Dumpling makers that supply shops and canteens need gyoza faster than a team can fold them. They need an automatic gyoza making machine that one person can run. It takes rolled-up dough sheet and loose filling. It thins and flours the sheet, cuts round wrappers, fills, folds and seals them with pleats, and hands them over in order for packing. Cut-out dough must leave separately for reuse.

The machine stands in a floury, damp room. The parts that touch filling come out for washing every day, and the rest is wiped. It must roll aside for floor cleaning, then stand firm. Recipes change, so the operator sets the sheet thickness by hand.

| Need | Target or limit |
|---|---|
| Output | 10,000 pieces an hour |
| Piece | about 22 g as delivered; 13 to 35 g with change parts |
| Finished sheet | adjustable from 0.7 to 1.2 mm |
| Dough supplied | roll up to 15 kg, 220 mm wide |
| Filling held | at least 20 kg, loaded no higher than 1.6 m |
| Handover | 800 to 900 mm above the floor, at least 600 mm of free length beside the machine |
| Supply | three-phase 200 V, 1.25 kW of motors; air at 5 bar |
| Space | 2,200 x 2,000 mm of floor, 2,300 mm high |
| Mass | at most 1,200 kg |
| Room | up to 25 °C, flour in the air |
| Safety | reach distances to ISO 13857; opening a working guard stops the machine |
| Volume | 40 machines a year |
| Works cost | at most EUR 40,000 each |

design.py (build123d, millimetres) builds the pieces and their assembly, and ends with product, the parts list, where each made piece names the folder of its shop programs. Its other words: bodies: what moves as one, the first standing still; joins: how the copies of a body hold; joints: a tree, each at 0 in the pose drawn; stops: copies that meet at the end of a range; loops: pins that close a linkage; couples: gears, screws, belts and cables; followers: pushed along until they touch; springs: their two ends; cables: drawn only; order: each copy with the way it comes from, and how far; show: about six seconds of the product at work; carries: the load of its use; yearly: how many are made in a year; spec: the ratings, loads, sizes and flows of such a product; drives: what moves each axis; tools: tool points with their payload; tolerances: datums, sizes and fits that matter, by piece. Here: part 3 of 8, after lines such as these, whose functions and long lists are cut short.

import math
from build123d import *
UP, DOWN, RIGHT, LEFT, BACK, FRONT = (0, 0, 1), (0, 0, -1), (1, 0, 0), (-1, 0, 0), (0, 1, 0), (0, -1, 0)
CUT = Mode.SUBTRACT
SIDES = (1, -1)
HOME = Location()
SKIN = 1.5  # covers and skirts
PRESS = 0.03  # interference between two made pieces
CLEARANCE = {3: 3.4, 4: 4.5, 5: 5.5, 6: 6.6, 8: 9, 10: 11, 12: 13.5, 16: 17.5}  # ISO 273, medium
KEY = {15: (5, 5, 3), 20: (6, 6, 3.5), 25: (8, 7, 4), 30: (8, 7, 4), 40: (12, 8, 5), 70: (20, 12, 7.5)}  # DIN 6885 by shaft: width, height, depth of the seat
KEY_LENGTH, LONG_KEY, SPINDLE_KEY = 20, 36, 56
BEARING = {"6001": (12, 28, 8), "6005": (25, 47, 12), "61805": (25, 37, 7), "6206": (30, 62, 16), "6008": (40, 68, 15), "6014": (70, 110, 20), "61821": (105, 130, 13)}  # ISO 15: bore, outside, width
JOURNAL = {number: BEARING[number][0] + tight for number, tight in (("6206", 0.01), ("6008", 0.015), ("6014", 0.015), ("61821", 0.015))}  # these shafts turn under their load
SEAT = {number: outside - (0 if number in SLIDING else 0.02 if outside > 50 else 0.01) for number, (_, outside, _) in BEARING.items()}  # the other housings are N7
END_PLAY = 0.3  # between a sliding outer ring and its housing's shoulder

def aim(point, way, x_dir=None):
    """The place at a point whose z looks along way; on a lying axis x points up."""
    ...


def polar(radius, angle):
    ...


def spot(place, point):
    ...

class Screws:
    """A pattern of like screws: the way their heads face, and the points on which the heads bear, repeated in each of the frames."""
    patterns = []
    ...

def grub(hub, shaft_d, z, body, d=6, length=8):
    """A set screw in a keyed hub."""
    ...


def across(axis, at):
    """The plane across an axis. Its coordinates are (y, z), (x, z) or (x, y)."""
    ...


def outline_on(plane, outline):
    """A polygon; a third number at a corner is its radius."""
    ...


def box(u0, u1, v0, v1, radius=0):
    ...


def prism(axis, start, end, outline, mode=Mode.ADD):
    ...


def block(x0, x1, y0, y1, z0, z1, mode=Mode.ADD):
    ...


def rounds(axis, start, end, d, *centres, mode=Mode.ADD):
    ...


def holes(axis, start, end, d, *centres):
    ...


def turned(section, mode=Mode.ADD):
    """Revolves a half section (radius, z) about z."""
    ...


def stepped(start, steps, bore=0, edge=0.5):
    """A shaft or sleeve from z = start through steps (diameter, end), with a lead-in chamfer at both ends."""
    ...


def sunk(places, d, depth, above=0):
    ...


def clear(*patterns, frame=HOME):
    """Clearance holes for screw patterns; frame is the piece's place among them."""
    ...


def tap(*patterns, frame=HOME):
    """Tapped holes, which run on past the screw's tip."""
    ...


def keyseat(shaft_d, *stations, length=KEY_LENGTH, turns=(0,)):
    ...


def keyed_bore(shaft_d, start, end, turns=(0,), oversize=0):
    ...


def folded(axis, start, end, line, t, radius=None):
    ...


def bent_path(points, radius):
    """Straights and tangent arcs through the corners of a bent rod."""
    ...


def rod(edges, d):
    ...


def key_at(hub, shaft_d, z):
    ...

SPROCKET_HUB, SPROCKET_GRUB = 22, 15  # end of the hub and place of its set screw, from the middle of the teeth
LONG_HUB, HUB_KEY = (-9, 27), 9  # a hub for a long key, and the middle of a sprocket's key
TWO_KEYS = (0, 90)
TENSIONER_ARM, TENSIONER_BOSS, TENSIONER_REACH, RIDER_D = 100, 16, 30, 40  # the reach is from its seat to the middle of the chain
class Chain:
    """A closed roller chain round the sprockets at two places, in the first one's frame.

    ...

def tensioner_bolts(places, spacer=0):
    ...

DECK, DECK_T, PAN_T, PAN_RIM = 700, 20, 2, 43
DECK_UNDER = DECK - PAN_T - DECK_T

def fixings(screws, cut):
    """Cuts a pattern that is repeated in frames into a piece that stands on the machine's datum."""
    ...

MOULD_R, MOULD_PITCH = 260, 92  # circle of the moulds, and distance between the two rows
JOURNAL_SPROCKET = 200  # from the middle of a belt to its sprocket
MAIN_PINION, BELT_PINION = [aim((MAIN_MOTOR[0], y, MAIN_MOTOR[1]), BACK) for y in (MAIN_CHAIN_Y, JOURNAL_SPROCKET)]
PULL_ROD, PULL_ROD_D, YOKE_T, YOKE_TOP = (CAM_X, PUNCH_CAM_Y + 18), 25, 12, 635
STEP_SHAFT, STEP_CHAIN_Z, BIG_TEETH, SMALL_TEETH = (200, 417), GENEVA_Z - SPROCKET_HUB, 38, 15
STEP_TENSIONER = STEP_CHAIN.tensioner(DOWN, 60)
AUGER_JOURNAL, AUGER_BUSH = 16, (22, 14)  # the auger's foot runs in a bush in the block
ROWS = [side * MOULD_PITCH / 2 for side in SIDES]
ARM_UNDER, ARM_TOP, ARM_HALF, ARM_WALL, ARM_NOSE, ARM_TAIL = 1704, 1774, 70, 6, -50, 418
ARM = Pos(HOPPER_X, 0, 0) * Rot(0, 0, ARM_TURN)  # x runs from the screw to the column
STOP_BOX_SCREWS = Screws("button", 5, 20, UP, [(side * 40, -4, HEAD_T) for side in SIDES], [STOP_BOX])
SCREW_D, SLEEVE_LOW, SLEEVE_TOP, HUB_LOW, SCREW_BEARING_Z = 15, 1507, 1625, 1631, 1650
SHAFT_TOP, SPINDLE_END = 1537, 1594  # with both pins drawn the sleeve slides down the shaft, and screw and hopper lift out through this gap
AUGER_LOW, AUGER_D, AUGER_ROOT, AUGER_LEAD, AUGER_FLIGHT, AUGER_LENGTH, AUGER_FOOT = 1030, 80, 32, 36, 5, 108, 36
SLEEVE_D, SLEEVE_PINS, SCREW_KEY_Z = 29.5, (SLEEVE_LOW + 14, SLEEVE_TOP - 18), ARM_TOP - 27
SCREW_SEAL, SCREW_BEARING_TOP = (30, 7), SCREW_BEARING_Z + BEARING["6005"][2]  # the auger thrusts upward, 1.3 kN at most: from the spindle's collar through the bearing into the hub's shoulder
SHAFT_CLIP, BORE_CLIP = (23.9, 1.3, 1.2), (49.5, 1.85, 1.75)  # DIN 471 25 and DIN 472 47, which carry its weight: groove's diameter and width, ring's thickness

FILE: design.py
def make_circlip(bore, outside, thick):
    with BuildPart() as clip:  # without its eyes
        rounds("z", 0, thick, outside)
        holes("z", 0, thick, bore)
        block(0, outside, -2, 2, 0, thick, CUT)
    return clip.part


def make_screw_spindle():
    top, key = ARM_TOP - 15, KEY[SCREW_D][0]
    seat, (groove, width, _) = BEARING["6005"][0] + 0.01, SHAFT_CLIP  # k5
    with BuildPart() as spindle:  # the motor's shaft floats in its bore and takes no thrust
        stepped(SPINDLE_END, [(SCREW_D, HUB_LOW - 2), (SCREW_SEAL[0], SCREW_BEARING_Z), (seat, SCREW_BEARING_TOP), (groove, SCREW_BEARING_TOP + width), (seat, SCREW_BEARING_TOP + 5), (24, top)])
        holes("z", top - 26, top, SCREW_D + 0.03)
        with BuildSketch(across("x", 6)):  # the key's slot
            with Locations((0, top)):
                SlotOverall(2 * (top - SCREW_KEY_Z) + KEY_LENGTH + 1, key, rotation=90)
        extrude(amount=7, mode=CUT)
        holes("x", -12, 12, 6.1, (0, SLEEVE_PINS[1]))
    return spindle.part


def make_coupling_sleeve():
    with BuildPart() as sleeve:
        stepped(SLEEVE_LOW, [(SLEEVE_D, SLEEVE_TOP)], SCREW_D + 0.1, 1)
        holes("x", -SLEEVE_D, SLEEVE_D, 6.1, *[(0, z) for z in SLEEVE_PINS])
    return sleeve.part


def make_detent_pin():
    with BuildPart() as pin:  # drawn by hand, it frees the screw for washing; without its ring
        stepped(-37, [(6, 0), (10, 2), (6, 10)], edge=0.9)
        with Locations((2.3, 0, -31.25)):
            Sphere(1.25)
    return pin.part


def make_screw_shaft():
    with BuildPart() as shaft:
        rounds("z", AUGER_LOW + AUGER_LENGTH + 50, SHAFT_TOP, SCREW_D)
        holes("x", -12, 12, 6.1, (0, SLEEVE_PINS[0]))
    return shaft.part


def make_auger():
    """Right-handed: it pushes the filling down as it turns anticlockwise, seen from above."""
    r, root, gap = AUGER_D / 2, AUGER_ROOT / 2, AUGER_LEAD - AUGER_FLIGHT
    with BuildPart(mode=Mode.PRIVATE) as groove:
        sweep(outline_on(Plane.XZ, box(root, r + 1, 0, gap)), Helix(AUGER_LEAD, AUGER_LEAD, root), is_frenet=True)
    with BuildPart() as auger:
        stepped(-AUGER_FOOT, [(AUGER_JOURNAL - 0.1, 0), (AUGER_D, AUGER_LENGTH), (AUGER_ROOT - 2, AUGER_LENGTH + 50)], edge=1)
        for turn in range(-1, AUGER_LENGTH // AUGER_LEAD + 1):
            add(Pos(0, 0, turn * AUGER_LEAD) * groove.part, mode=CUT)
        holes("x", -root, root, STIRRER_D + 0.1, (0, STIRRER[0][2] - AUGER_LOW))
    return auger.part


STIRRER, STIRRER_BEND, STIRRER_D = [(0.5, 0, 1170), (72, 0, 1170), (129, 0, 1278)], 35, 16  # two are plugged into the auger's stem, opposed so that their side loads cancel
FILLING_SCREW = ARM * Rot(0, 0, -79)


def make_stirrer():
    with BuildPart() as stirrer:  # it passes the cone with a finger's room of 25
        rod(bent_path(STIRRER, STIRRER_BEND), STIRRER_D)
    return stirrer.part


def make_stop_box():
    with BuildPart() as case:
        prism("z", -108, 0, box(-68, 68, -28, 28, 3))
        holes("x", 40, 68, 22, (0, -58))
        rounds("y", 28, 30, 9, *[(side * 50, z) for side in SIDES for z in (-90, -18)])  # the heads of its cover's screws
        tap(STOP_BOX_SCREWS)
    return case.part


# ================================================================ belts: one kind of roller, axle and bed for all three
BELT_HALF, BELT_T, BELT_ROLLER, FRAME_IN, FRAME_T, JOURNAL_END = 110, 1.5, 46, 116, 8, 212
FRAME_OUT = FRAME_IN + FRAME_T
BELT_Z = 822
BELT_NOSE, BELT_TAIL, BELT_DRIVE = (350, BELT_Z), (1270, BELT_Z), (386, 747)  # x and z
SNUB_D = 32
BELT_SNUB = (585, BELT_Z - BELT_ROLLER / 2 - BELT_T - SNUB_D / 2)
SNUB_ROLLER = aim((BELT_SNUB[0], 0, BELT_SNUB[1]), BACK)
BELT_TIES = [(458, 811), (506, 811), (1088, BELT_Z), BELT_SNUB]
FEED_NOSE, FEED_DRIVE, SCRAP_DRIVE, SCRAP_TAIL = (122, 1303), (688, 1303), (STEP_SHAFT[1], 892), (900, 892)  # y and z
PINCH_GAP, PINCH_LIFT = 0.5, 8  # the pinch roller rests just under the thinnest sheet, and rides on it under two light springs
TURN_ROLLER, PINCH_ROLLER = (162, 940), (SCRAP_DRIVE[0], SCRAP_DRIVE[1] + BELT_ROLLER + BELT_T + PINCH_GAP)
IDLERS = [*[aim((x, 0, z), BACK) for x, z in (BELT_NOSE, BELT_TAIL)], *[aim((0, y, z), RIGHT) for y, z in (FEED_NOSE, SCRAP_TAIL, TURN_ROLLER, PINCH_ROLLER)]]
IDLER_BODIES = ("nose roller", "tail roller", "feed nose roller", "scrap tail roller", "turn roller", "pinch roller")
DRIVE_ROLLERS = [aim((BELT_DRIVE[0], 0, BELT_DRIVE[1]), BACK), *[aim((0, y, z), RIGHT) for y, z in (FEED_DRIVE, SCRAP_DRIVE)]]
DRIVE_BODIES = ("discharge belt", "feed belt", "scrap belt")
IDLER_BEARINGS = [[idler * Pos(0, 0, z) for idler in IDLERS] for z in (FRAME_IN - 10, 2 - FRAME_IN)]
DRIVE_BEARINGS = [[roller * Pos(0, 0, z) for roller in DRIVE_ROLLERS] for z in (FRAME_IN, -FRAME_OUT)]
SLIDER, SLIDER_SCREW, SLIDER_DROP = 250, 105, 7
SLIDERS = [Pos(x, 0, BELT_Z) for x in (503, 803)] + [Pos(0, y, z) * Rot(0, 0, -90) for y, z in ((280, FEED_NOSE[1]), (536, FEED_NOSE[1]), (622, SCRAP_TAIL[1]))]
DOUBLER_T, DOUBLER, TENSION_POST_X, TENSION_LUG_X = 4, (596, 920), 1150, 1180
WALL_X, WALL_T, WALL_FRONT, WALL_BACK, WALL_TOP, WALL_HIGH = 150, 20, 372, 1320, 1346, 1508
WALL_OUT = WALL_X + WALL_T


def both_sides(style, d, length, axis, half, points, sides=SIDES):
    """Screws that face outward from two side plates."""
    return [Screws(style, d, length, *(((0, side, 0), [(u, side * half, z) for u, z in points]) if axis == "y" else ((side, 0, 0), [(side * half, u, z) for u, z in points]))) for side in sides]


def slider_holes(*sliders):
    return [(sum(tuple(slider.position)[:2]) + side * SLIDER_SCREW, slider.position.Z + SLIDER_DROP) for slider in sliders for side in SIDES]


BELT_SCREWS = [*both_sides("hex", 6, 20, "y", FRAME_OUT, [BELT_NOSE, BELT_SNUB]), *both_sides("hex", 5, 12, "y", FRAME_OUT, slider_holes(SLIDERS[0])[1:]),
               *both_sides("hex", 5, 16, "y", FRAME_OUT + DOUBLER_T, slider_holes(SLIDERS[0])[:1] + slider_holes(SLIDERS[1]))]
DOUBLER_SCREWS = both_sides("hex", 5, 12, "y", FRAME_OUT + DOUBLER_T, [(slider_holes(SLIDERS[0])[0][0], BELT_Z - 12)])
BELT_SCRAPER_D, BELT_SCRAPER = 12, (BELT_TIES[2][0], 791)  # a bar just under the return run
SCRAPER_KNOBS = [aim((BELT_SCRAPER[0], side * (FRAME_OUT + DOUBLER_T), BELT_SCRAPER[1]), (0, side, 0)) for side in SIDES]
BELT_LUG, BELT_LUG_T = (522, 566, 780, 838), 3
BELT_LUG_SCREWS = Screws("button", 5, 10, FRONT, [(x, -FRAME_OUT - BELT_LUG_T, BELT_Z + 4) for x in (532, 556)])
TIE_PLATE_SCREWS = [*both_sides("hex", 6, 25, "y", FRAME_OUT + DOUBLER_T, BELT_TIES[2:3]), *both_sides("button", 4, 10, "y", FRAME_OUT + DOUBLER_T, [(BELT_TIES[2][0], BELT_Z + 13)])]
TAIL_SCREWS = both_sides("hex", 6, 25, "y", FRAME_OUT + DOUBLER_T, [BELT_TAIL])
TENSION_CLAMPS = both_sides("hex", 6, 12, "y", FRAME_OUT + DOUBLER_T, [(1222, BELT_Z)])
TENSION_BOLTS = Screws("hex", 6, 50, LEFT, [(TENSION_LUG_X - 50, side * (FRAME_OUT + 16), BELT_Z) for side in SIDES])
BELT_FOOT_T = 10
BELT_FOOT_SCREWS = [Screws("hex", 6, 25, BACK, [(x, FRAME_OUT + BELT_FOOT_T, z) for x, z in BELT_TIES[:2]]), Screws("cap", 8, 20, BACK, [(x, FRAME_OUT + BELT_FOOT_T, 808) for x in (430, 548)])]
BELT_FOOT_BOLTS = Screws("hex", 8, 25, UP, [(x, FRAME_OUT + 45, DECK + BELT_FOOT_T) for x in (492, 540)])
BELT_KNOBS = [aim((x, -FRAME_OUT, z), FRONT) for x, z in BELT_TIES[:2]]
BELT_WHEEL = aim((BELT_DRIVE[0], JOURNAL_SPROCKET, BELT_DRIVE[1]), FRONT)
BELT_CHAIN = Chain("06B", 82, BELT_PINION, SMALL_TEETH, BELT_WHEEL, BIG_TEETH, 0, 0.55)
BELT_TENSIONER = BELT_CHAIN.tensioner(FRONT, 225)
BELT_TENSIONER_BOLT = tensioner_bolts([BELT_TENSIONER])
TRANSFER, TRANSFER_LONG, TRANSFER_TAB = Pos(311.5, 0, 896) * Rot(0, 25, 0), 111, (55, 87)  # from the rim of the dies, over the rail, down to the belt
TRANSFER_SCREWS = both_sides("button", 5, 8, "y", FRAME_OUT + SKIN, [(372, 832), (372, 814)])
CHAIN_GUARD_SCREWS = Screws("button", 6, 12, UP, [(x, 238, DECK + SKIN) for x in (330, 380)])
FEED_SCREWS = [*both_sides("hex", 6, 20, "x", FRAME_OUT, [FEED_NOSE]), *both_sides("hex", 5, 12, "x", FRAME_OUT, slider_holes(*SLIDERS[2:4]))]
SCRAP_SCREWS = [*both_sides("hex", 6, 20, "x", FRAME_OUT, [SCRAP_TAIL]), *both_sides("hex", 5, 12, "x", FRAME_OUT, slider_holes(SLIDERS[4]))]
FEED_MOUNTS, SCRAP_MOUNTS = [[Screws("cap", 8, 55, RIGHT, [(WALL_OUT, y, z - 8) for y in ys])][0] for ys, z in (((412, 590), FEED_NOSE[1]), ((480, 770), SCRAP_TAIL[1]))]
SCRAP_BOX_SCREWS = Screws("cap", 6, 16, RIGHT, [(WALL_OUT + 8, SCRAP_DRIVE[0] + y, SCRAP_DRIVE[1] + z) for y, z in ((42, -18), (42, 18), (0, 42))])
SCRAP_BOX = "bevel gearbox 1:2, hollow shafts 15 and 12"
SCRAP_INPUT = Pos(*STEP_SHAFT, SCRAP_DRIVE[1])
BELT_GRUBS = [grub(BELT_WHEEL, 12, SPROCKET_GRUB, "discharge belt"), grub(DRIVE_ROLLERS[2] * Rot(0, 0, 180), 12, WALL_X - 10, "scrap belt", 6, 6), grub(SCRAP_INPUT * Rot(0, 0, 180), 15, -40, "step shaft", 6, 6)]


def make_idler():
    half, seat, width = FRAME_IN - 2, BEARING["6001"][1] - 0.06, BEARING["6001"][2]
    with BuildPart() as idler:
        stepped(-half, [(BELT_ROLLER, half)], 22)
        for side in SIDES:
            holes("z", side * half, side * (half - width), seat)
    return idler.part


def make_axle():
    with BuildPart() as axle:
        stepped(-FRAME_IN, [(12, FRAME_IN)])
        for side in SIDES:
            holes("z", side * FRAME_IN, side * (FRAME_IN - 17), 6)
    return axle.part


def make_snub_roller():
    with BuildPart() as roller:
        stepped(0.5 - FRAME_IN, [(SNUB_D, FRAME_IN - 0.5)], 12.2)
    return roller.part


def make_transfer_chute():
    (start, end), half, deep, rake = TRANSFER_TAB, FRAME_OUT + SKIN, 60, 23
    with BuildPart() as chute:  # non-stick; the dumplings slide down it upright
        folded("x", start, end + rake, [(half, -deep), (half, 0), (-half, 0), (-half, -deep)], SKIN)
        for side in SIDES:
            prism("y", side * BELT_HALF, side * half, [(end, 1), (end, -8), (end + rake, -deep), (end + rake, 1)], CUT)
            prism("y", side * BELT_HALF, side * half, [(start, -8), (start, -deep), (start + rake, -deep)], CUT)
        prism("z", -SKIN, 0, box(0, TRANSFER_LONG, -BELT_HALF, BELT_HALF))
        clear(*TRANSFER_SCREWS, frame=TRANSFER)
    return chute.part


def make_drive_roller():
    with BuildPart() as roller:
        stepped(-FRAME_OUT, [(12, -FRAME_IN), (16, 2 - FRAME_IN), (BELT_ROLLER, FRAME_IN - 2), (16, FRAME_IN), (12, JOURNAL_END)])
    return roller.part


def make_slider_bed():
    top = BELT_ROLLER / 2 - 0.3
    with BuildPart() as bed:
        folded("x", -SLIDER / 2, SLIDER / 2, [(FRAME_IN, -2), (FRAME_IN, top), (-FRAME_IN, top), (-FRAME_IN, -2)], 3)
        holes("y", -FRAME_IN, FRAME_IN, 5, *[(side * SLIDER_SCREW, SLIDER_DROP) for side in SIDES])
    return bed.part


def belt_loop(axis, wheels):
    """An endless belt round wheels (centre, radius), anticlockwise; a wheel outside the loop has a negative radius."""
    with BuildPart() as belt:
        for grow, mode in ((BELT_T, Mode.ADD), (0, CUT)):
            circles, runs = [(Vector(centre), radius + grow) for centre, radius in wheels], []
            for (a, ra), (b, rb) in zip(circles, circles[1:] + circles[:1]):
                out = (b - a).normalized().rotate(Axis.Z, -math.degrees(math.acos((ra - rb) / (b - a).length)))
                runs.append((a + out * ra, b + out * rb))
            edges = [edge for (a, b), (c, _) in zip(runs, runs[1:] + runs[:1]) for edge in (Edge.make_line(a, b), Edge.make_tangent_arc(b, b - a, c))]
            extrude(across(axis, -BELT_HALF) * Face(Wire(edges)), amount=2 * BELT_HALF, dir={"x": RIGHT, "y": BACK}[axis], mode=mode)
    return belt.part


def make_discharge_belt():
    r = BELT_ROLLER / 2
    return belt_loop("y", [(BELT_TAIL, r), (BELT_NOSE, r), (BELT_DRIVE, r), (BELT_SNUB, -SNUB_D / 2 - BELT_T)])


def make_feed_belt():
    return belt_loop("x", [(FEED_DRIVE, BELT_ROLLER / 2), (FEED_NOSE, BELT_ROLLER / 2)])


def make_scrap_belt():
    return belt_loop("x", [(SCRAP_TAIL, BELT_ROLLER / 2), (SCRAP_DRIVE, BELT_ROLLER / 2)])


def make_discharge_side():
    low, top, (x, z) = BELT_Z - 20, BELT_Z + 20, BELT_DRIVE
    with BuildPart() as side:
        prism("y", FRAME_IN, FRAME_OUT, [(BELT_NOSE[0] - 14, top, 8), (BELT_NOSE[0] - 14, 790, 8), (x - 25, 780, 8), (x - 25, z - 25, 22), (x + 25, z - 25, 22), (x + 25, 794, 10), (560, 794, 10), (570, 769, 10), (600, 769, 10),
                                         (612, low, 10), (BELT_TAIL[0] + 24, low, 19), (BELT_TAIL[0] + 24, top, 19)])
        holes("y", FRAME_IN, FRAME_OUT, SEAT["6001"], BELT_DRIVE)
        holes("y", FRAME_IN, FRAME_OUT, 10, (TENSION_POST_X, BELT_Z))
        holes("y", FRAME_IN, FRAME_OUT, CLEARANCE[6], *BELT_TIES[:2])
        prism("y", FRAME_IN, FRAME_OUT, box(BELT_TAIL[0] - 18, BELT_TAIL[0] + 10, BELT_Z - 4, BELT_Z + 4, 3.9), CUT)
        clear(*BELT_SCREWS, TIE_PLATE_SCREWS[0])
        tap(TENSION_CLAMPS[0], BELT_FOOT_SCREWS[1], TRANSFER_SCREWS[0], DOUBLER_SCREWS[0], TIE_PLATE_SCREWS[2])
        tap(BELT_LUG_SCREWS, frame=Pos(0, -FRAME_IN - FRAME_OUT, 0))
    return side.part


def make_doubler():
    with BuildPart() as plate:
        prism("y", FRAME_OUT, FRAME_OUT + DOUBLER_T, box(*DOUBLER, BELT_Z - 20, BELT_Z + 20, 3))
        clear(*BELT_SCREWS[4:], *DOUBLER_SCREWS)
    return plate.part


def make_tie_plate():
    x = BELT_TIES[2][0]
    with BuildPart() as plate:
        prism("y", FRAME_OUT, FRAME_OUT + DOUBLER_T, box(x - 9, x + 9, BELT_SCRAPER[1] - 9, BELT_Z + 20, 2))
        holes("y", FRAME_OUT, FRAME_OUT + DOUBLER_T, CLEARANCE[6], BELT_SCRAPER)
        clear(*TIE_PLATE_SCREWS)
    return plate.part


def make_belt_scraper():
    with BuildPart() as bar:
        stepped(-FRAME_OUT, [(BELT_SCRAPER_D, FRAME_OUT)])
        for side in SIDES:
            holes("z", side * FRAME_OUT, side * (FRAME_OUT - 17), 6)
    return bar.part


def make_small_knob():
    with BuildPart() as knob:
        stepped(-16, [(6, 0), (12, 4), (20, 14)], edge=1)
    return knob.part


def make_belt_lug():
    left, right, low, top = BELT_LUG
    with BuildPart() as lug:
        folded("x", left, right, [(-FRAME_OUT - 24, low), (-FRAME_OUT, low), (-FRAME_OUT, top)], BELT_LUG_T)
        clear(BELT_LUG_SCREWS)
    return lug.part


def make_tension_plate():
    with BuildPart() as plate:
        folded("z", -16, 16, [(TENSION_LUG_X, 28), (TENSION_LUG_X, 0), (BELT_TAIL[0] + 18, 0)], DOUBLER_T)
        holes("y", 0, DOUBLER_T, CLEARANCE[6], (BELT_TAIL[0], 0))
        prism("y", 0, DOUBLER_T, box(1208, 1240, -3.3, 3.3, 3.2), CUT)
    return plate.part


def make_tension_post():
    with BuildPart() as post:
        stepped(-7.5, [(10 + PRESS, 0), (16, 25)])
        holes("y", -8, 8, 6, (0, 16))
    return post.part


def make_belt_knob():
    with BuildPart() as knob:
        stepped(-20, [(6, 0), (18, 10), (36, 26)])
    return knob.part


def make_belt_foot():
    with BuildPart() as foot:
        folded("x", 418, 562, [(FRAME_OUT, BELT_Z), (FRAME_OUT, DECK), (FRAME_OUT + 64, DECK)], BELT_FOOT_T, 15)
        block(418, 474, FRAME_OUT, FRAME_OUT + 64, DECK, 780, CUT)
        clear(*BELT_FOOT_SCREWS, BELT_FOOT_BOLTS)
    return foot.part


GUARD_X, GUARD_Y, GUARD_Z = (312, 462), (168, 222), 818  # the box over the belt's chain


def make_chain_guard():
    with BuildPart() as guard:
        folded("x", *GUARD_X, [(250, DECK + SKIN), (GUARD_Y[1], DECK + SKIN), (GUARD_Y[1], GUARD_Z), (GUARD_Y[0], GUARD_Z)], SKIN)
        clear(CHAIN_GUARD_SCREWS)
    return guard.part


def make_chain_guard_back():
    (left, right), (inner, outer), (x, z) = GUARD_X, GUARD_Y, BELT_DRIVE
    with BuildPart() as back:
        folded("z", DECK, GUARD_Z - SKIN, [(left, outer - 2 * SKIN), (left, inner), (right, inner), (right, outer - 2 * SKIN)], SKIN)
        prism("y", inner, inner + SKIN, box(x - 7, x + 7, DECK - 10, z + 7, 6), CUT)
    return back.part


def belt_side(nose, tail, drive, screws, mounts):
    (y, z), outward = (nose, -1) if drive is tail else (tail, 1)
    with BuildPart() as side:
        prism("x", FRAME_IN, FRAME_OUT, box(nose[0] - 20, tail[0] + 20, nose[1] - 21, nose[1] + 20, 18))
        holes("x", FRAME_IN, FRAME_OUT, SEAT["6001"], drive)
        with BuildSketch(across("x", FRAME_IN)):  # the idler goes 9 in to slacken the belt, and 5 out to tighten it
            with Locations((y - 2 * outward, z)):
                SlotCenterToCenter(14, CLEARANCE[6])
        extrude(amount=FRAME_T, mode=CUT)
        clear(*screws[2:])
        tap(mounts)
        if drive is FEED_DRIVE:
            holes("x", FRAME_IN, FRAME_OUT, 6, AIR_VALVE)
            holes("x", FRAME_IN, FRAME_OUT, 5, *CUTTER_HOOD_POSTS[2:])
    return side.part


def make_feed_side():
    return belt_side(FEED_NOSE, FEED_DRIVE, FEED_DRIVE, FEED_SCREWS, FEED_MOUNTS)


AIR_VALVE = (150, 1291)


def make_scrap_side():
    return belt_side(SCRAP_DRIVE, SCRAP_TAIL, SCRAP_DRIVE, SCRAP_SCREWS, SCRAP_MOUNTS)


def make_belt_spacer():
    with BuildPart() as spacer:
        stepped(0, [(24, WALL_X - FRAME_OUT)], CLEARANCE[8])
    return spacer.part


def make_scrap_gearbox():
    with BuildPart() as case:
        prism("x", WALL_OUT - STEP_SHAFT[0], 30, box(-30, 30, -30, 30, 5))
        prism("x", WALL_OUT - STEP_SHAFT[0], WALL_OUT + 8 - STEP_SHAFT[0], box(-30, 50, -30, 50, 5))
        holes("x", -30, 26, 24.3, (0, 0))
        holes("z", -30, 0, 27.3)
        clear(SCRAP_BOX_SCREWS, frame=SCRAP_INPUT)
    return case.part


def make_scrap_gearbox_output():
    with BuildPart() as sleeve:
        stepped(WALL_X - 17, [(24, STEP_SHAFT[0] + 25)], 12)
        holes("x", 0, 12, 6, (0, WALL_X - 10))
    return sleeve.part


def make_scrap_gearbox_input():
    with BuildPart() as sleeve:
        stepped(-48, [(27, -12.1)], 15)
        holes("x", 0, 14, 6, (0, -40))
    return sleeve.part


def make_step_shaft():
    with BuildPart() as shaft:
        stepped(STEP_CHAIN_Z - 5, [(15, SCRAP_DRIVE[1] - 16)])
    return shaft.part


# ================================================================ cutter
PUNCH_D, PUNCH_LOW, PUNCH_T, PUNCH_SHAFT, CROSSBAR_Z, CROSSBAR_T = 86, 934, 24, 20, 1190, 20
CUT_DIE, STRIPPER, CUTTER_BODY, CUTTER_HALF = (904, 916), (922, 932), (966, 1080), 36  # from z to z
PUNCHES, DIE_BORE = [(x, MOULD_R) for x in ROWS], PUNCH_D + 0.4
CUTTER_GUARD_Y, CUTTER_GUARD_Z = 78, (1024, 1165)
CHUTE = Pos(0, 104, 1283) * Rot(7, 0, 0)
CHUTE_T, CHUTE_LONG = 12, 290
CUTTER_SCREWS = [*both_sides("cap", 5, 25, "x", FRAME_OUT, [(MOULD_R + side * 40, sum(part) / 2) for part in (CUT_DIE, STRIPPER) for side in SIDES]),
                 *both_sides("cap", 8, 20, "x", FRAME_OUT, [(MOULD_R + side * 20, CUTTER_BODY[1] - 60) for side in SIDES]), *both_sides("hex", 6, 20, "x", FRAME_OUT, [TURN_ROLLER]),
                 *both_sides("cap", 5, 25, "x", FRAME_OUT, [spot(CHUTE, (0, CHUTE_T / 2, -z))[1:] for z in (CHUTE_LONG - 10,)])]
DOWEL_SPOTS = [(MOULD_R + side * 22, sum(CUT_DIE) / 2) for side in SIDES] + [(MOULD_R, z) for z in (980, 1046)]  # reamed with the punches standing in the die
CUTTER_DOWELS = [aim((side * FRAME_OUT, *point), (-side, 0, 0)) for side in SIDES for point in DOWEL_SPOTS]
PINCH_HALF, PINCH_TOP, PINCH_FLANGE, PINCH_TONGUE = 10, 24, 4, 4  # a block slides in a window of each cheek
PINCH_SPRING, PINCH_WIRE, PINCH_COILS, PINCH_FREE, PINCH_FITTED = 11, 0.7, 6, 40, 26  # 4.5 N each
PINCH_BLOCKS = [Pos(0, *PINCH_ROLLER) * Rot(0, 0, 90 - 90 * side) for side in SIDES]
PINCH_SPRINGS = [place * Pos(FRAME_IN + FRAME_T / 2, 0, PINCH_TOP) for place in PINCH_BLOCKS]
PINCH_BOLTS = Screws("hex", 6, 25, RIGHT, [(FRAME_OUT + PINCH_FLANGE, 0, 0)], PINCH_BLOCKS, "pinch")
CUTTER_GUARD_SCREWS = both_sides("button", 5, 20, "x", FRAME_OUT + SKIN, [spot(CHUTE, (0, CHUTE_T / 2, -z))[1:] for z in (155, 205)])
MOUNT_Y, MOUNT_Z = (300, 440), (998, 1080)
MOUNT_SCREWS = Screws("hex", 8, 35, RIGHT, [(WALL_X, y, z) for y in (316, 352) for z in (1034, 1064)])
MOUNT_BOLTS = Screws("hex", 8, 35, RIGHT, [(WALL_OUT, y, z) for y in (392, 426) for z in (1012, 1064)])
SPRING_COVER_SCREWS = Screws("button", 5, 8, RIGHT, [(FRAME_OUT + SKIN, y, 1068) for y in (215, 280)])
CROSSBAR_BOLT = Screws("hex", 12, 45, UP, [(*PULL_ROD, CROSSBAR_Z + CROSSBAR_T)], body="punch")
CHUTE_SCREW = Screws("button", 5, 10, FRONT, [(-93, 0, -84)], [CHUTE])
NOSE_SCRAPER_SCREWS = Screws("button", 5, 12, FRONT, [(side * 100, -3, -22) for side in SIDES], [CHUTE])
STRAP_Z = 1220
STRAP_SCREWS = Screws("button", 5, 12, FRONT, [(x, WALL_FRONT - 6, STRAP_Z) for x in (196, 232)])
SHIELD_Y, CUTTER_BACK = 398, 445
SHIELD_SCREWS = Screws("button", 4, 10, UP, [(side * (FRAME_IN + FRAME_T / 2), SHIELD_Y + 24, CUTTER_BODY[1] + SKIN) for side in SIDES])
SPRING_SEAT = CUTTER_BODY[1] + 3
WELL_SCREWS, WELL_WAY = Screws("button", 5, 8, UP, [(0, MOULD_R + side * 24, CUTTER_BODY[1] + SKIN) for side in SIDES]), (68, 200)
CUTTER_HOOD_X, CUTTER_HOOD_Z = -214, (1024, 1303)  # a switched hood closes the cutter's left side round crossbar and pull rod
CUTTER_HOOD = [(-FRAME_OUT - 5, SHIELD_Y + 2), (CUTTER_HOOD_X, SHIELD_Y + 2), (CUTTER_HOOD_X, 196), (-FRAME_OUT - 8, 126)]

CUTTER_HOOD_POSTS = [tuple(screw.position)[1:] for screw in SPRING_COVER_SCREWS.local] + [(y, 1290) for y in (215, 345)]  # on the cheek, on the feed belt's side
CUTTER_HOOD_SCREWS = Screws("button", 5, 10, LEFT, [(CUTTER_HOOD_X, *post) for post in CUTTER_HOOD_POSTS])
SPRING_COVER_TOP_SCREW = Screws("button", 5, 8, RIGHT, [(FRAME_OUT + SKIN, *CUTTER_HOOD_POSTS[3])])  # in the feed belt's side, which has the hood's holes too
PUNCH_HOSE_HOLES, SENSOR_SLOT = [(333, 1259.5), (360, 1260)], box(365, 375, 1159, 1183, 4.9)  # y and z in the spring cover


def make_cutter_cheek():
    (y, z), top = PINCH_ROLLER, PINCH_TOP + PINCH_FITTED
    window = [(PINCH_HALF, -PINCH_HALF), (PINCH_HALF, top), (PINCH_TONGUE / 2, top), (PINCH_TONGUE / 2, PINCH_TOP + PINCH_LIFT)]  # its tongue guides the spring and stops the block
    with BuildPart() as cheek:
        prism("x", FRAME_IN, FRAME_OUT, [(112, 1150, 6), (124, 990, 6), (135, 915, 20), (200, CUT_DIE[0], 10), (340, CUT_DIE[0], 10), (365, 917, 10), (CUTTER_BACK, 917, 10), (CUTTER_BACK, CUTTER_BODY[1], 10),
                                         (175, CUTTER_BODY[1], 20), (150, 1150, 10)])
        prism("x", FRAME_IN, FRAME_OUT, [(y + side * u, z + v) for side in SIDES for u, v in window[::side]], CUT)
        clear(*CUTTER_SCREWS, *CUTTER_GUARD_SCREWS)
        tap(MOUNT_SCREWS, SPRING_COVER_SCREWS, SHIELD_SCREWS)
        cutter_dowels()
    return cheek.part


def cutter_dowels():
    sunk([place * Rot(180, 0, 0) for place in CUTTER_DOWELS], 6, 22)


def make_pinch_block():
    with BuildPart() as slide:
        block(FRAME_IN, FRAME_OUT + 0.2, 0.2 - PINCH_HALF, PINCH_HALF - 0.2, -PINCH_HALF, PINCH_TOP)
        block(FRAME_OUT + 0.2, FRAME_OUT + PINCH_FLANGE, -PINCH_HALF - 4, PINCH_HALF + 4, -PINCH_HALF, PINCH_TOP)
        clear(PINCH_BOLTS)
    return slide.part


def make_pinch_spring():
    with BuildPart() as spring:
        rounds("z", 0, PINCH_FITTED, PINCH_SPRING)
        holes("z", 0, PINCH_FITTED, PINCH_SPRING - 2 * PINCH_WIRE)
    return spring.part


def punched_plate(levels, d):
    with BuildPart() as plate:
        block(-FRAME_IN, FRAME_IN, MOULD_R - 58, MOULD_R + 58, *levels)
        holes("z", *levels, d, *PUNCHES)
        tap(*CUTTER_SCREWS[:2])
        cutter_dowels()
    return plate.part


def make_cutting_die():
    return punched_plate(CUT_DIE, DIE_BORE)


def make_stripper():
    return punched_plate(STRIPPER, PUNCH_D + 2)


def make_cutter_body():
    with BuildPart() as body:
        block(-FRAME_IN, FRAME_IN, MOULD_R - CUTTER_HALF, MOULD_R + CUTTER_HALF, *CUTTER_BODY)
        holes("z", *CUTTER_BODY, 24, *PUNCHES)
        tap(*CUTTER_SCREWS[2:4], WELL_SCREWS)
        cutter_dowels()
    return body.part


NOZZLE_SEAT, NOZZLE_HEAD, NOZZLE_THREAD = 8, 22, 13  # a hollow screw keeps each punch on its shaft
NOSE_D, NOSE_LOW, NOSE_TOP = 36, -19, -6  # its nose tucks the wrapper 8.5 mm into the mould, which holds it while the table indexes


def make_punch():
    r = PUNCH_D / 2
    with BuildPart() as punch:  # its bevelled rim cuts, and air blows the wrapper out of the hollow
        turned([(8, NOZZLE_SEAT), (NOZZLE_HEAD / 2 + 1, NOZZLE_SEAT, 0.8), (NOZZLE_HEAD / 2 + 1, 3), (r - 3.4, 3), (r - 0.4, 0), (r, 0), (r, PUNCH_T - 1), (r - 1, PUNCH_T), (8.5, PUNCH_T), (8, PUNCH_T - 0.5)])
    return punch.part


PUNCH_SHAFT_TOP = CROSSBAR_Z + CROSSBAR_T + 12


def make_punch_shaft():
    with BuildPart() as shaft:
        stepped(PUNCH_LOW + NOZZLE_SEAT + 0.5, [(16 + PRESS, PUNCH_LOW + PUNCH_T), (PUNCH_SHAFT - 0.04, CROSSBAR_Z), (16, PUNCH_SHAFT_TOP)], 7)
        holes("z", PUNCH_SHAFT_TOP - 12, PUNCH_SHAFT_TOP, 8)
        holes("z", PUNCH_LOW, PUNCH_LOW + NOZZLE_SEAT + NOZZLE_THREAD + 4, 8)
    return shaft.part


def make_punch_nozzle():
    r = NOSE_D / 2
    with BuildPart() as nozzle:
        turned([(2, NOSE_LOW), (r - 4, NOSE_LOW), (r, NOSE_LOW + 4), (r, NOSE_TOP), (NOZZLE_HEAD / 2, NOSE_TOP), (NOZZLE_HEAD / 2, 0), (3.3, 0), (3.3, 2), (4, 2), (4, NOZZLE_THREAD - 0.5), (3.5, NOZZLE_THREAD), (2, NOZZLE_THREAD)])
        holes("z", NOSE_LOW, NOSE_LOW + 3, 3, (-10, 0), (10, 0))  # for a pin spanner
    return nozzle.part


def make_air_elbow():
    with BuildPart() as elbow:
        stepped(-7, [(8, 0), (13, 22)])
        rounds("y", 0, 22, 11, (0, 15))
        holes("z", -7, 15, 4)
        holes("y", 0, 22, 6.2, (0, 15))
    return elbow.part


SPRING_D, SPRING_WIRE, SPRING_COILS, SPRING_FREE = 29, 3, 14, 135


def make_punch_spring():
    with BuildPart() as spring:
        rounds("z", 0, CROSSBAR_Z - SPRING_SEAT, SPRING_D)
        holes("z", 0, CROSSBAR_Z - SPRING_SEAT, SPRING_D - 2 * SPRING_WIRE)
    return spring.part


def make_crossbar():
    with BuildPart() as bar:
        x, y = PULL_ROD
        prism("z", 0, CROSSBAR_T, [(72, MOULD_R - 20, 6), (72, MOULD_R + 20, 6), (-80, MOULD_R + 20, 30), (x + 5, y + 28, 14), (x - 26, y - 8, 14), (-96, MOULD_R - 20, 30)])
        holes("z", 0, CROSSBAR_T, 16.2, *PUNCHES)
        holes("z", 0, CROSSBAR_T, CLEARANCE[12], PULL_ROD)
    return bar.part


def make_cutter_mount():
    with BuildPart() as mount:
        block(FRAME_OUT, WALL_X, *MOUNT_Y, *MOUNT_Z)
        clear(MOUNT_SCREWS)
        tap(MOUNT_BOLTS)
    return mount.part


def make_spring_cover():
    rear, top = SHIELD_Y - 1.5, 1276
    with BuildPart() as cover:  # closes the cutter's wall side, from the chute and the cutter's guard to the shield
        prism("x", FRAME_OUT, FRAME_OUT + SKIN, [(181, 1056, 3), (296, 1056), (296, 1082), (rear, 1082, 3), (rear, top, 3), (356, top), (356, 1298, 3), (334, 1298, 3), (334, top), (133, top, 3),
                                                 (133, 1165), (160, 1148), (181, 1110)])
        holes("x", FRAME_OUT, FRAME_OUT + SKIN, 12, *PUNCH_HOSE_HOLES)
        prism("x", FRAME_OUT, FRAME_OUT + SKIN, SENSOR_SLOT, CUT)
        clear(SPRING_COVER_SCREWS, SPRING_COVER_TOP_SCREW)
    return cover.part


def make_cutter_shield():
    half, low = FRAME_OUT + 4, CUT_DIE[1] + 6
    with BuildPart() as shield:  # it closes the cutter at the back, down to 6 mm over the scrap belt
        folded("x", -half, half, [(SHIELD_Y, 1272), (SHIELD_Y, CUTTER_BODY[1]), (CUTTER_BACK, CUTTER_BODY[1]), (CUTTER_BACK, low)], SKIN)
        block(half, WALL_X - 1, CUTTER_BACK, CUTTER_BACK + SKIN, low, CUTTER_BODY[1] - 6)
        clear(SHIELD_SCREWS)
    return shield.part


def make_well_cover():
    low, top = CUTTER_BODY[1], CUTTER_BODY[1] + SKIN
    with BuildPart() as cover:  # keeps hands from the punches, before and behind the cutter's body
        prism("z", low, top, box(0.5 - FRAME_IN, FRAME_IN - 0.5, 146, SHIELD_Y - 2, 3))
        holes("z", low, top, 36, *PUNCHES)
        holes("z", low, top, SMALL_WAY_D, WELL_WAY)
        clear(WELL_SCREWS)
    return cover.part


def make_cutter_hood():
    with BuildPart() as hood:
        folded("z", *CUTTER_HOOD_Z, CUTTER_HOOD, SKIN)
        clear(CUTTER_HOOD_SCREWS)
    return hood.part


def make_cutter_hood_top():
    with BuildPart() as top:
        prism("z", CUTTER_HOOD_Z[1], CUTTER_HOOD_Z[1] + SKIN, [(*corner, 2 * SKIN) for corner in CUTTER_HOOD[:-1]] + [CUTTER_HOOD[-1], (CUTTER_HOOD[0][0], CUTTER_HOOD[-1][1])])
    return top.part


def make_chute():
    with BuildPart() as chute:
        prism("y", 0, CHUTE_T, [(-FRAME_IN, -CHUTE_LONG), (FRAME_IN, -CHUTE_LONG), (FRAME_IN, -116, 4), (130, -116, 4), (130, -6, 4), (-130, -6, 4), (-130, -116, 4), (-FRAME_IN, -116, 4)])
        holes("y", 0, CHUTE_T, 18, LOOP_SENSOR)
        holes("y", 0, CHUTE_T, 17, (LOOP_SENSOR[0], -42))
        tap(*CUTTER_SCREWS[6:], *CUTTER_GUARD_SCREWS, frame=CHUTE)
        tap(NOSE_SCRAPER_SCREWS, CHUTE_SCREW)
    return chute.part


LOOP_SENSOR = (68, -265)  # a taut sheet runs 4 mm before it, a slack one hangs 39 mm off; the controller trims the rollers' speed by that


def make_nose_scraper():
    with BuildPart() as scraper:
        prism("y", -3, 0, [(-116, -42, 4), (-86, -42, 4), (-86, -4, 6), (86, -4, 6), (86, -42, 4), (116, -42, 4), (116, 4, 2), (-116, 4, 2)])
        clear(NOSE_SCRAPER_SCREWS)
    return scraper.part


def make_cutter_guard():
    half, (low, top), back = FRAME_OUT + SKIN, CUTTER_GUARD_Z, CUTTER_GUARD_Y + 100
    with BuildPart() as guard:
        folded("z", low, top, [(-half, back), (-half, CUTTER_GUARD_Y), (half, CUTTER_GUARD_Y), (half, back)], SKIN)
        prism("x", -half, half, [(back, top - 72), (back, top, 70), (back - 72, top), (back - 72, top + 5), (back + 5, top + 5), (back + 5, top - 72)], CUT)
        prism("x", -half, half, box(back - 60, back + 20, low - 20, low + 40, 10), CUT)
        clear(*CUTTER_GUARD_SCREWS)
    return guard.part


def make_strap():
    with BuildPart() as strap:  # a knock rail beside the cutter
        folded("z", STRAP_Z - 16, STRAP_Z + 16, [(134, 160), (164, 196), (164, WALL_FRONT - 2), (254, WALL_FRONT - 2)][::-1], 4)
        clear(STRAP_SCREWS)
    return strap.part


def make_air_valve():
    with BuildPart() as valve:
        stepped(-8, [(6, 0), (16, 22), (9, 34)])
        rounds("y", -44, 0, 13, (0, 13))
    return valve.part


# ================================================================ dough rollers: two like stands on the wall
ROLLER_D, ROLLER_HALF, ROLLER_Z_LOW, LEAST_GAP, MOST_GAP, GAPS = 120, 115, 1275, 0.6, 3, (1.5, 0.7)
STANDS = [Pos(0, y, ROLLER_Z_LOW) for y in (1190, 800)]
CHEEK_IN, CHEEK_HALF, CHEEK_LOW, CHEEK_TOP, BLOCK_HALF, BLOCK_TOP, BRIDGE_T, ADJUSTER_X = 130, 80, -105, 215, 42, 70, 20, 137
BLOCK_HORNS, GAP_COLLAR, GAP_SCREW_END = CHEEK_TOP - ROLLER_D - MOST_GAP, -18, -44  # the horns meet the bridge at the widest gap
JOURNAL_D, JOURNAL_LONG = 40, 252  # of the lower rollers, which carry the chains
BLOCK_OUT, SEAT_LIP = WALL_X - 0.2, 3  # each roller with its bearings is shut in between the lips of its two cheeks or blocks
LOWER_SHOULDER, UPPER_SHOULDER = [face - SEAT_LIP - END_PLAY - BEARING[number][2] for face, number in ((WALL_X, "6008"), (BLOCK_OUT, "6206"))]
GEAR_MODULE, GEAR_TEETH, GEAR_FACE, GEAR_HUB, GEAR_X = 4, 30, 25, 41, -155
GEAR_FLARE = 1.4  # degrees that the root fillet takes
GEAR_TIP = GEAR_MODULE * (GEAR_TEETH + 2) / 2 + 0.75  # long teeth stay in mesh at the widest gap
NIP_BAR_D, NIP_BAR = 20, (46, (ROLLER_D + LEAST_GAP) / 2)  # leads the dough into the nip
NIP_GUARD_Y, NIP_GUARD_T, FEED_SLOT, LIP_D, LIP_HALF = 74, 2, (42, 48), 16, 117  # a switched guard before each stand leaves the dough a slot of 6 mm (ISO 13857)
NIP_KNOBS = [Pos(side * 45, 46, CHEEK_TOP + BRIDGE_T + NIP_GUARD_T) for side in SIDES]
NIP_SWITCH = Pos(0, 2, CHEEK_TOP + BRIDGE_T)
OUTFEED_Y, OUTFEED_SLOT, TAKE_OFF_EDGE, TAKE_OFF_BEVEL = -81.5, (54.5, 62.5), -25.9, 20  # behind it the sheet leaves by a slot of 8, between a take-off plate and a second switched guard
OUTFEED_KNOBS = [Pos(side * 45, -60, CHEEK_TOP + BRIDGE_T + NIP_GUARD_T) for side in SIDES]
OUTFEED_SWITCH = Pos(0, -22, CHEEK_TOP + BRIDGE_T) * Rot(0, 0, 180)
TAKE_OFF_SCREWS = Screws("hex", 6, 12, DOWN, [(side * 80, -41, CHEEK_LOW - NIP_GUARD_T) for side in SIDES], STANDS)
LOWERS = [stand * aim((0, 0, 0), LEFT) for stand in STANDS]  # z runs from the wall to the gears
UPPERS = [stand * aim((0, 0, ROLLER_D + gap), LEFT) * Rot(0, 0, 180 / GEAR_TEETH) for stand, gap in zip(STANDS, GAPS)]
BOTH_CHEEKS = [HOME, Rot(0, 0, 180)]
DOUGH_MOTOR, DOUGH_PLATE_X, DOUGH_TEETH, LAST_CHAIN_X = (1202, 1106), 255, 17, 240
SCRAPERS = [Pos(0, 0, -ROLLER_D / 2) * Rot(0, 0, 0), Pos(0, -ROLLER_D / 2, ROLLER_D + 1) * Rot(-90, 0, 0)]  # z points at the roller
CHEEK_FRAMES = [stand * turn for stand in STANDS for turn in BOTH_CHEEKS]
TIE_SCREWS = Screws("cap", 8, 35, RIGHT, [(WALL_X, side * 35, CHEEK_LOW + 10) for side in SIDES], CHEEK_FRAMES)
SCRAPER_SCREWS = [Screws("cap", 5, 35, (side, 0, 0), [spot(scraper, (side * WALL_X, y, -12)) for scraper in SCRAPERS for y in (-8, 8)], STANDS) for side in SIDES]
NIP_BAR_SCREWS = [Screws("cap", 6, 30, (side, 0, 0), [(side * WALL_X, *NIP_BAR)], STANDS) for side in SIDES]
BRIDGE_SCREWS = Screws("cap", 8, 35, UP, [(WALL_X - 10, side * 61, CHEEK_TOP + BRIDGE_T) for side in SIDES], CHEEK_FRAMES)
STAND_MOUNTS = Screws("cap", 10, 35, RIGHT, [(WALL_OUT, side * 62, z) for side in SIDES for z in (-55, 52)], STANDS)
GEAR_COVER_SCREWS = [Screws("button", 5, 10, (0, side, 0), [(8 - WALL_X, side * (CHEEK_HALF + SKIN), 20)], STANDS) for side in SIDES]
FORK_SCREWS = Screws("hex", 8, 16, DOWN, [(side * 80, 0, CHEEK_LOW - 4) for side in SIDES], STANDS[:1])
ROLL_CENTRE = (105, -250)  # of the dough roll, from the first roller
DOUGH_POSTS = [(DOUGH_MOTOR[0] + y, DOUGH_MOTOR[1] + z) for y, z in ((95, 20), (60, -90), (-85, -55))]
DOUGH_POST_BOLTS = [Screws("cap", 10, 35, LEFT, [(WALL_X, *post) for post in DOUGH_POSTS]), Screws("hex", 10, 30, RIGHT, [(DOUGH_PLATE_X + 12, *post) for post in DOUGH_POSTS])]
DOUGH_MOTOR_AT = aim((DOUGH_PLATE_X + 12, *DOUGH_MOTOR), LEFT)
DOUGH_MOTOR_SCREWS = Screws("hex", 8, 25, UP, [(x * 56, y * 56, 12) for x in SIDES for y in SIDES], [DOUGH_MOTOR_AT])
WALL_BOLTS = Screws("hex", 12, 45, DOWN, [(WALL_X + WALL_T / 2, y, DECK_UNDER) for y in (480, 600, 720, 830)])
DOUGH_GUIDE_Z = ROLLER_Z_LOW + FEED_SLOT[0] - 7
GUIDE_PLATE_SCREWS = Screws("cap", 6, 30, RIGHT, [(WALL_OUT, y, DOUGH_GUIDE_Z) for y in (990, 1070)])
WALL_EYE = (WALL_X - 20, 995, WALL_HIGH)
EYE_BLOCK_BOLTS = Screws("hex", 12, 45, RIGHT, [(WALL_OUT, WALL_EYE[1], z) for z in (1405, 1440)])
DOUGH_PINIONS = [aim((x, *DOUGH_MOTOR), LEFT) for x in (JOURNAL_SPROCKET, LAST_CHAIN_X)]
FIRST_WHEEL, LAST_WHEEL, FEED_WHEEL = LOWERS[0] * Pos(0, 0, -JOURNAL_SPROCKET), LOWERS[1] * Pos(0, 0, -LAST_CHAIN_X), LOWERS[1] * Pos(0, 0, -JOURNAL_SPROCKET)
FEED_PINION = aim((JOURNAL_SPROCKET, *FEED_DRIVE), LEFT)
FIRST_CHAIN = Chain("10B", 50, DOUGH_PINIONS[0], DOUGH_TEETH, FIRST_WHEEL, BIG_TEETH, 1, 0.55)
LAST_CHAIN = Chain("10B", 72, DOUGH_PINIONS[1], DOUGH_TEETH, LAST_WHEEL, DOUGH_TEETH, 1)
FEED_CHAIN = Chain("06B", 52, FEED_WHEEL, BIG_TEETH, FEED_PINION, SMALL_TEETH, 0, 0.55)
WALL_TENSIONERS, LAST_TENSIONER = [FIRST_CHAIN.tensioner(RIGHT, 15), FEED_CHAIN.tensioner(RIGHT, 240)], LAST_CHAIN.tensioner(RIGHT, 285)
LAST_SPACER = LAST_CHAIN_X - TENSIONER_REACH - WALL_OUT
DOUGH_TENSIONER_BOLTS = [tensioner_bolts(WALL_TENSIONERS), tensioner_bolts([LAST_TENSIONER], LAST_SPACER)]
TENSIONERS = [STEP_TENSIONER, BELT_TENSIONER, *WALL_TENSIONERS, LAST_TENSIONER]
RIDERS = [place * Pos(TENSIONER_ARM, 0, 0) for place in TENSIONERS]
ROLLER_BODIES = ("first roller", "last roller", "first top roller", "last top roller")
GEARS = [roller * Pos(0, 0, -GEAR_X) for roller in LOWERS + UPPERS]
GEAR_GRUBS = [grub(gear, 30, GEAR_HUB - 8, body) for gear, body in zip(GEARS, ROLLER_BODIES)]
DOUGH_GRUBS = [grub(hub, d, SPROCKET_GRUB, body) for hub, d, body in ((FIRST_WHEEL, JOURNAL_D, "first roller"), (FEED_WHEEL, JOURNAL_D, "last roller"), (LAST_WHEEL, JOURNAL_D, "last roller"),
                                                                      (DOUGH_PINIONS[1], JOURNAL_D, "dough motor"), (DOUGH_PINIONS[0], JOURNAL_D, "dough motor"), (FEED_PINION, 12, "feed belt"))]
DOUGH_KEYS = [key_at(hub * Rot(0, 0, turn), JOURNAL_D, HUB_KEY) for hub, turns in ((FIRST_WHEEL, TWO_KEYS), (FEED_WHEEL, [0]), (LAST_WHEEL, TWO_KEYS), (DOUGH_PINIONS[1], TWO_KEYS), (DOUGH_PINIONS[0], TWO_KEYS))
              for turn in turns]
ADJUSTERS = [frame * Pos(ADJUSTER_X, 0, CHEEK_TOP) for frame in CHEEK_FRAMES]
WHEEL_BODIES = ("first handwheel", "first far handwheel", "last handwheel", "last far handwheel")
HANDWHEEL_GRUBS = [grub(place * Rot(0, 0, 90), 12, 50, body, 6, 6) for place, body in zip(ADJUSTERS, WHEEL_BODIES)]
DOUGH_GEARMOTOR = "three-phase helical gear motor 200 V 750 W, 1:60, 24 rpm, 270 N m, spring brake 7.5 N m, air-over (IC 418) with PTC thermistors, face mounted, shaft 40"


def make_wall():
    with BuildPart() as wall:
        prism("x", WALL_X, WALL_OUT, [(WALL_FRONT, DECK), (WALL_BACK, DECK, 4), (WALL_BACK, WALL_HIGH, 4), (882, WALL_HIGH, 4), (882, WALL_TOP, 10), (WALL_FRONT, WALL_TOP, 4)])
        holes("x", WALL_X, WALL_OUT, JOURNAL_D + 10, *[tuple(stand.position)[1:] for stand in STANDS])
        holes("x", WALL_X, WALL_OUT, 28, FEED_DRIVE, SCRAP_DRIVE)
        holes("x", WALL_X, WALL_OUT, WAY_D, WALL_WAY)
        holes("x", WALL_X, WALL_OUT, 20, *[tuple(place.position)[1:] for place in TIE_SCREWS.places if place.position.X > 0])  # room for the stands' screw heads
        holes("x", WALL_X, WALL_OUT, 11, *[tuple(place.position)[1:] for place in SCRAPER_SCREWS[0].places + NIP_BAR_SCREWS[0].places])
        fixings(STAND_MOUNTS, clear)
        for bolts in DOUGH_TENSIONER_BOLTS:
            fixings(bolts, tap)
        clear(FEED_MOUNTS, SCRAP_MOUNTS, MOUNT_BOLTS, DOUGH_POST_BOLTS[0], GUIDE_PLATE_SCREWS, COVER_BAR_SCREWS, EYE_BLOCK_BOLTS)
        tap(WALL_BOLTS, SCRAP_BOX_SCREWS, DRIVE_COVER_SCREWS[0], DUSTER_FOOT_SCREWS, *REAR_COVER_SCREWS, DRIVE_COVER_SCREWS[2])
    return wall.part


def make_eye_block():
    x, y, top = WALL_EYE
    with BuildPart() as bar:
        block(2 * x - WALL_X, WALL_X, y - 25, y + 25, top - 120, top)
        holes("z", top - 52, top, 16, (x, y))
        tap(EYE_BLOCK_BOLTS)
    return bar.part


def make_roller_cheek():
    floor = ROLLER_D + LEAST_GAP - BLOCK_HALF
    with BuildPart() as cheek:
        prism("x", CHEEK_IN, WALL_X, [(-CHEEK_HALF, CHEEK_LOW), (CHEEK_HALF, CHEEK_LOW), (CHEEK_HALF, CHEEK_TOP), (BLOCK_HALF, CHEEK_TOP), (BLOCK_HALF, floor, 5), (-BLOCK_HALF, floor, 5), (-BLOCK_HALF, CHEEK_TOP), (-CHEEK_HALF, CHEEK_TOP)])
        holes("x", CHEEK_IN, WALL_X - SEAT_LIP, SEAT["6008"], (0, 0))
        holes("x", CHEEK_IN, WALL_X, 60, (0, 0))
        for turn in BOTH_CHEEKS:
            clear(*SCRAPER_SCREWS, *NIP_BAR_SCREWS, frame=turn)
            tap(*GEAR_COVER_SCREWS, frame=turn)
        clear(TIE_SCREWS)
        tap(BRIDGE_SCREWS, STAND_MOUNTS)
    return cheek.part


def make_bearing_block():
    with BuildPart() as slide:
        for start, end, half in ((CHEEK_IN - 6, CHEEK_IN - 0.1, 50), (CHEEK_IN - 0.1, BLOCK_OUT, BLOCK_HALF - 0.1)):
            corners = [(half, -BLOCK_HALF, 6), (half, BLOCK_HORNS, 6), (18, BLOCK_HORNS, 3), (18, BLOCK_TOP, 6)]
            prism("x", start, end, corners + [(-y, z, radius) for y, z, radius in corners[::-1]])
        holes("x", CHEEK_IN - 6, BLOCK_OUT - SEAT_LIP, SEAT["6206"], (0, 0))
        holes("x", CHEEK_IN - 6, WALL_X, 54, (0, 0))
        holes("z", BLOCK_TOP - 30, BLOCK_TOP, 12, (ADJUSTER_X, 0))
    return slide.part


ROLLER_BEARINGS = [[roller * Pos(0, 0, z) for roller in rollers for z in (-shoulder - BEARING[number][2], shoulder)] for rollers, shoulder, number in ((LOWERS, LOWER_SHOULDER, "6008"), (UPPERS, UPPER_SHOULDER, "6206"))]


def make_lower_roller():
    seat, width = JOURNAL["6008"], BEARING["6008"][2]
    with BuildPart() as roller:  # h6 under the hubs
        stepped(-JOURNAL_LONG, [(JOURNAL_D, -LOWER_SHOULDER - width), (seat, -LOWER_SHOULDER), (48, -ROLLER_HALF), (ROLLER_D, ROLLER_HALF), (48, LOWER_SHOULDER), (seat, -GEAR_X), (30, GEAR_HUB - GEAR_X)], edge=1)
        keyseat(30, GEAR_HUB / 2 - GEAR_X, length=LONG_KEY)
        keyseat(JOURNAL_D, HUB_KEY - JOURNAL_SPROCKET, HUB_KEY - LAST_CHAIN_X, length=LONG_KEY, turns=TWO_KEYS)
    return roller.part


def make_upper_roller():
    seat, width = JOURNAL["6206"], BEARING["6206"][2]
    with BuildPart() as roller:  # h6 under the gear
        stepped(0.5 - WALL_X, [(seat, -UPPER_SHOULDER), (38, -ROLLER_HALF), (ROLLER_D, ROLLER_HALF), (38, UPPER_SHOULDER), (seat, UPPER_SHOULDER + width), (30, GEAR_HUB - GEAR_X)], edge=1)
        keyseat(30, GEAR_HUB / 2 - GEAR_X, length=LONG_KEY)
    return roller.part


def make_roller_gear():
    pitch = GEAR_MODULE * GEAR_TEETH / 2
    base, root, tip = pitch * math.cos(math.radians(20)), pitch - 1.25 * GEAR_MODULE, GEAR_TIP
    involute = lambda r: math.degrees(math.tan(math.acos(base / r)) - math.acos(base / r))
    half = lambda r: 90 / GEAR_TEETH + involute(pitch) - involute(max(r, base))
    with BuildPart() as gear:
        with BuildSketch():
            with BuildLine():
                for tooth in (360 / GEAR_TEETH * k for k in range(GEAR_TEETH)):
                    for side in SIDES:
                        ThreePointArc(*[polar(r, tooth + side * (half(base) + flare)) for r, flare in ((root, GEAR_FLARE), (root + 0.4, 0.38 * GEAR_FLARE), (base, 0))])
                        ThreePointArc(*[polar(r, tooth + side * half(r)) for r in (base, pitch, tip)])
                    Line(polar(tip, tooth - half(tip)), polar(tip, tooth + half(tip)))
                    Line(polar(root, tooth + half(base) + GEAR_FLARE), polar(root, tooth + 360 / GEAR_TEETH - half(base) - GEAR_FLARE))
            make_face()
        extrude(amount=GEAR_FACE, dir=UP)
        rounds("z", GEAR_FACE, GEAR_HUB, 56)
        keyed_bore(30, 0, GEAR_HUB)
        holes("x", -30, 0, 6, (0, GEAR_HUB - 8))
    return gear.part


def make_stand_tie():
    with BuildPart() as tie:
        block(-CHEEK_IN, CHEEK_IN, -50, 50, CHEEK_LOW, CHEEK_LOW + 20)
        for turn in BOTH_CHEEKS:
            tap(TIE_SCREWS, frame=turn)
        tap(FORK_SCREWS, TAKE_OFF_SCREWS)
    return tie.part


def make_scraper():
    with BuildPart() as scraper:
        prism("x", -CHEEK_IN, CHEEK_IN, [(-15, -19), (15, -19), (15, -5.2), (5.5, -5.2), (0.5, -0.2), (-0.5, -0.2), (-5.5, -5.2), (-15, -5.2)])
        tap(*SCRAPER_SCREWS, frame=SCRAPERS[0])
    return scraper.part


def make_nip_bar():
    with BuildPart() as bar:
        rounds("z", -CHEEK_IN, CHEEK_IN, NIP_BAR_D)
        for side in SIDES:
            holes("z", side * CHEEK_IN, side * (CHEEK_IN - 17), 6)
    return bar.part


def make_nip_guard():
    half, top, target = CHEEK_IN - 0.5, CHEEK_TOP + BRIDGE_T, NIP_SWITCH.position.Y + SWITCH_SIZE[1] / 2 + SWITCH_GAP
    with BuildPart() as guard:
        folded("x", -half, half, [(target, top + SWITCH_SIZE[2]), (target, top), (NIP_GUARD_Y, top), (NIP_GUARD_Y, CHEEK_LOW + 10), (50.5, CHEEK_LOW + 10)], NIP_GUARD_T)
        block(-LIP_HALF, LIP_HALF, NIP_GUARD_Y, NIP_GUARD_Y + NIP_GUARD_T, FEED_SLOT[0] - LIP_D, FEED_SLOT[1], CUT)
        sunk(NIP_KNOBS, CLEARANCE[8], NIP_GUARD_T)
    return guard.part


def make_guard_lip():
    with BuildPart() as lip:  # the dough runs over it
        rounds("z", -LIP_HALF, LIP_HALF, LIP_D)
    return lip.part


def make_outfeed_guard():
    half, top, target = CHEEK_IN - 0.5, CHEEK_TOP + BRIDGE_T, OUTFEED_SWITCH.position.Y - SWITCH_SIZE[1] / 2 - SWITCH_GAP
    with BuildPart() as guard:
        folded("x", -half, half, [(OUTFEED_Y, OUTFEED_SLOT[1]), (OUTFEED_Y, top), (target, top), (target, top + SWITCH_SIZE[2])], NIP_GUARD_T)
        sunk(OUTFEED_KNOBS, CLEARANCE[8], NIP_GUARD_T)
    return guard.part


def make_take_off_plate(bevelled=True):
    half, under, land = CHEEK_IN - 0.5, OUTFEED_SLOT[0] - NIP_GUARD_T, OUTFEED_SLOT[0] - 0.2
    with BuildPart() as plate:  # its edge stands 0.2 off the lower roller and lifts the sheet from it
        folded("x", -half, half, [(-33, CHEEK_LOW), (OUTFEED_Y, CHEEK_LOW), (OUTFEED_Y, under), (TAKE_OFF_EDGE, under)], NIP_GUARD_T)
        if bevelled:
            prism("x", -half, half, [(TAKE_OFF_EDGE, land), (TAKE_OFF_EDGE - (land - under) / math.tan(math.radians(TAKE_OFF_BEVEL)), under), (TAKE_OFF_EDGE, under)], CUT)
        clear(TAKE_OFF_SCREWS)
    return plate.part


def make_bridge():
    with BuildPart() as bridge:
        prism("z", CHEEK_TOP, CHEEK_TOP + BRIDGE_T, box(-WALL_X, WALL_X, -72, 72, 4))
        holes("z", CHEEK_TOP, CHEEK_TOP + BRIDGE_T, 12.1, (-ADJUSTER_X, 0), (ADJUSTER_X, 0))
        for turn in BOTH_CHEEKS:
            clear(BRIDGE_SCREWS, frame=turn)
        sunk(NIP_KNOBS + OUTFEED_KNOBS, 8, 30)
        for switch in (NIP_SWITCH, OUTFEED_SWITCH):
            tap(SWITCH_SCREWS, frame=switch.inverse())
    return bridge.part


def make_gap_screw():
    with BuildPart() as screw:
        stepped(GAP_SCREW_END, [(12, GAP_COLLAR - 3), (9.5, GAP_COLLAR), (22, -0.1), (12, 88)], edge=1)
    return screw.part


def make_handwheel():
    with BuildPart() as wheel:
        stepped(BRIDGE_T + 0.1, [(24, 90)], 12)
        with Locations((0, 0, 88)):
            Torus(57, 8)
            with PolarLocations(33, 3):
                Box(46, 14, 4)
        holes("y", -12, 0, 6, (0, 50))
    return wheel.part
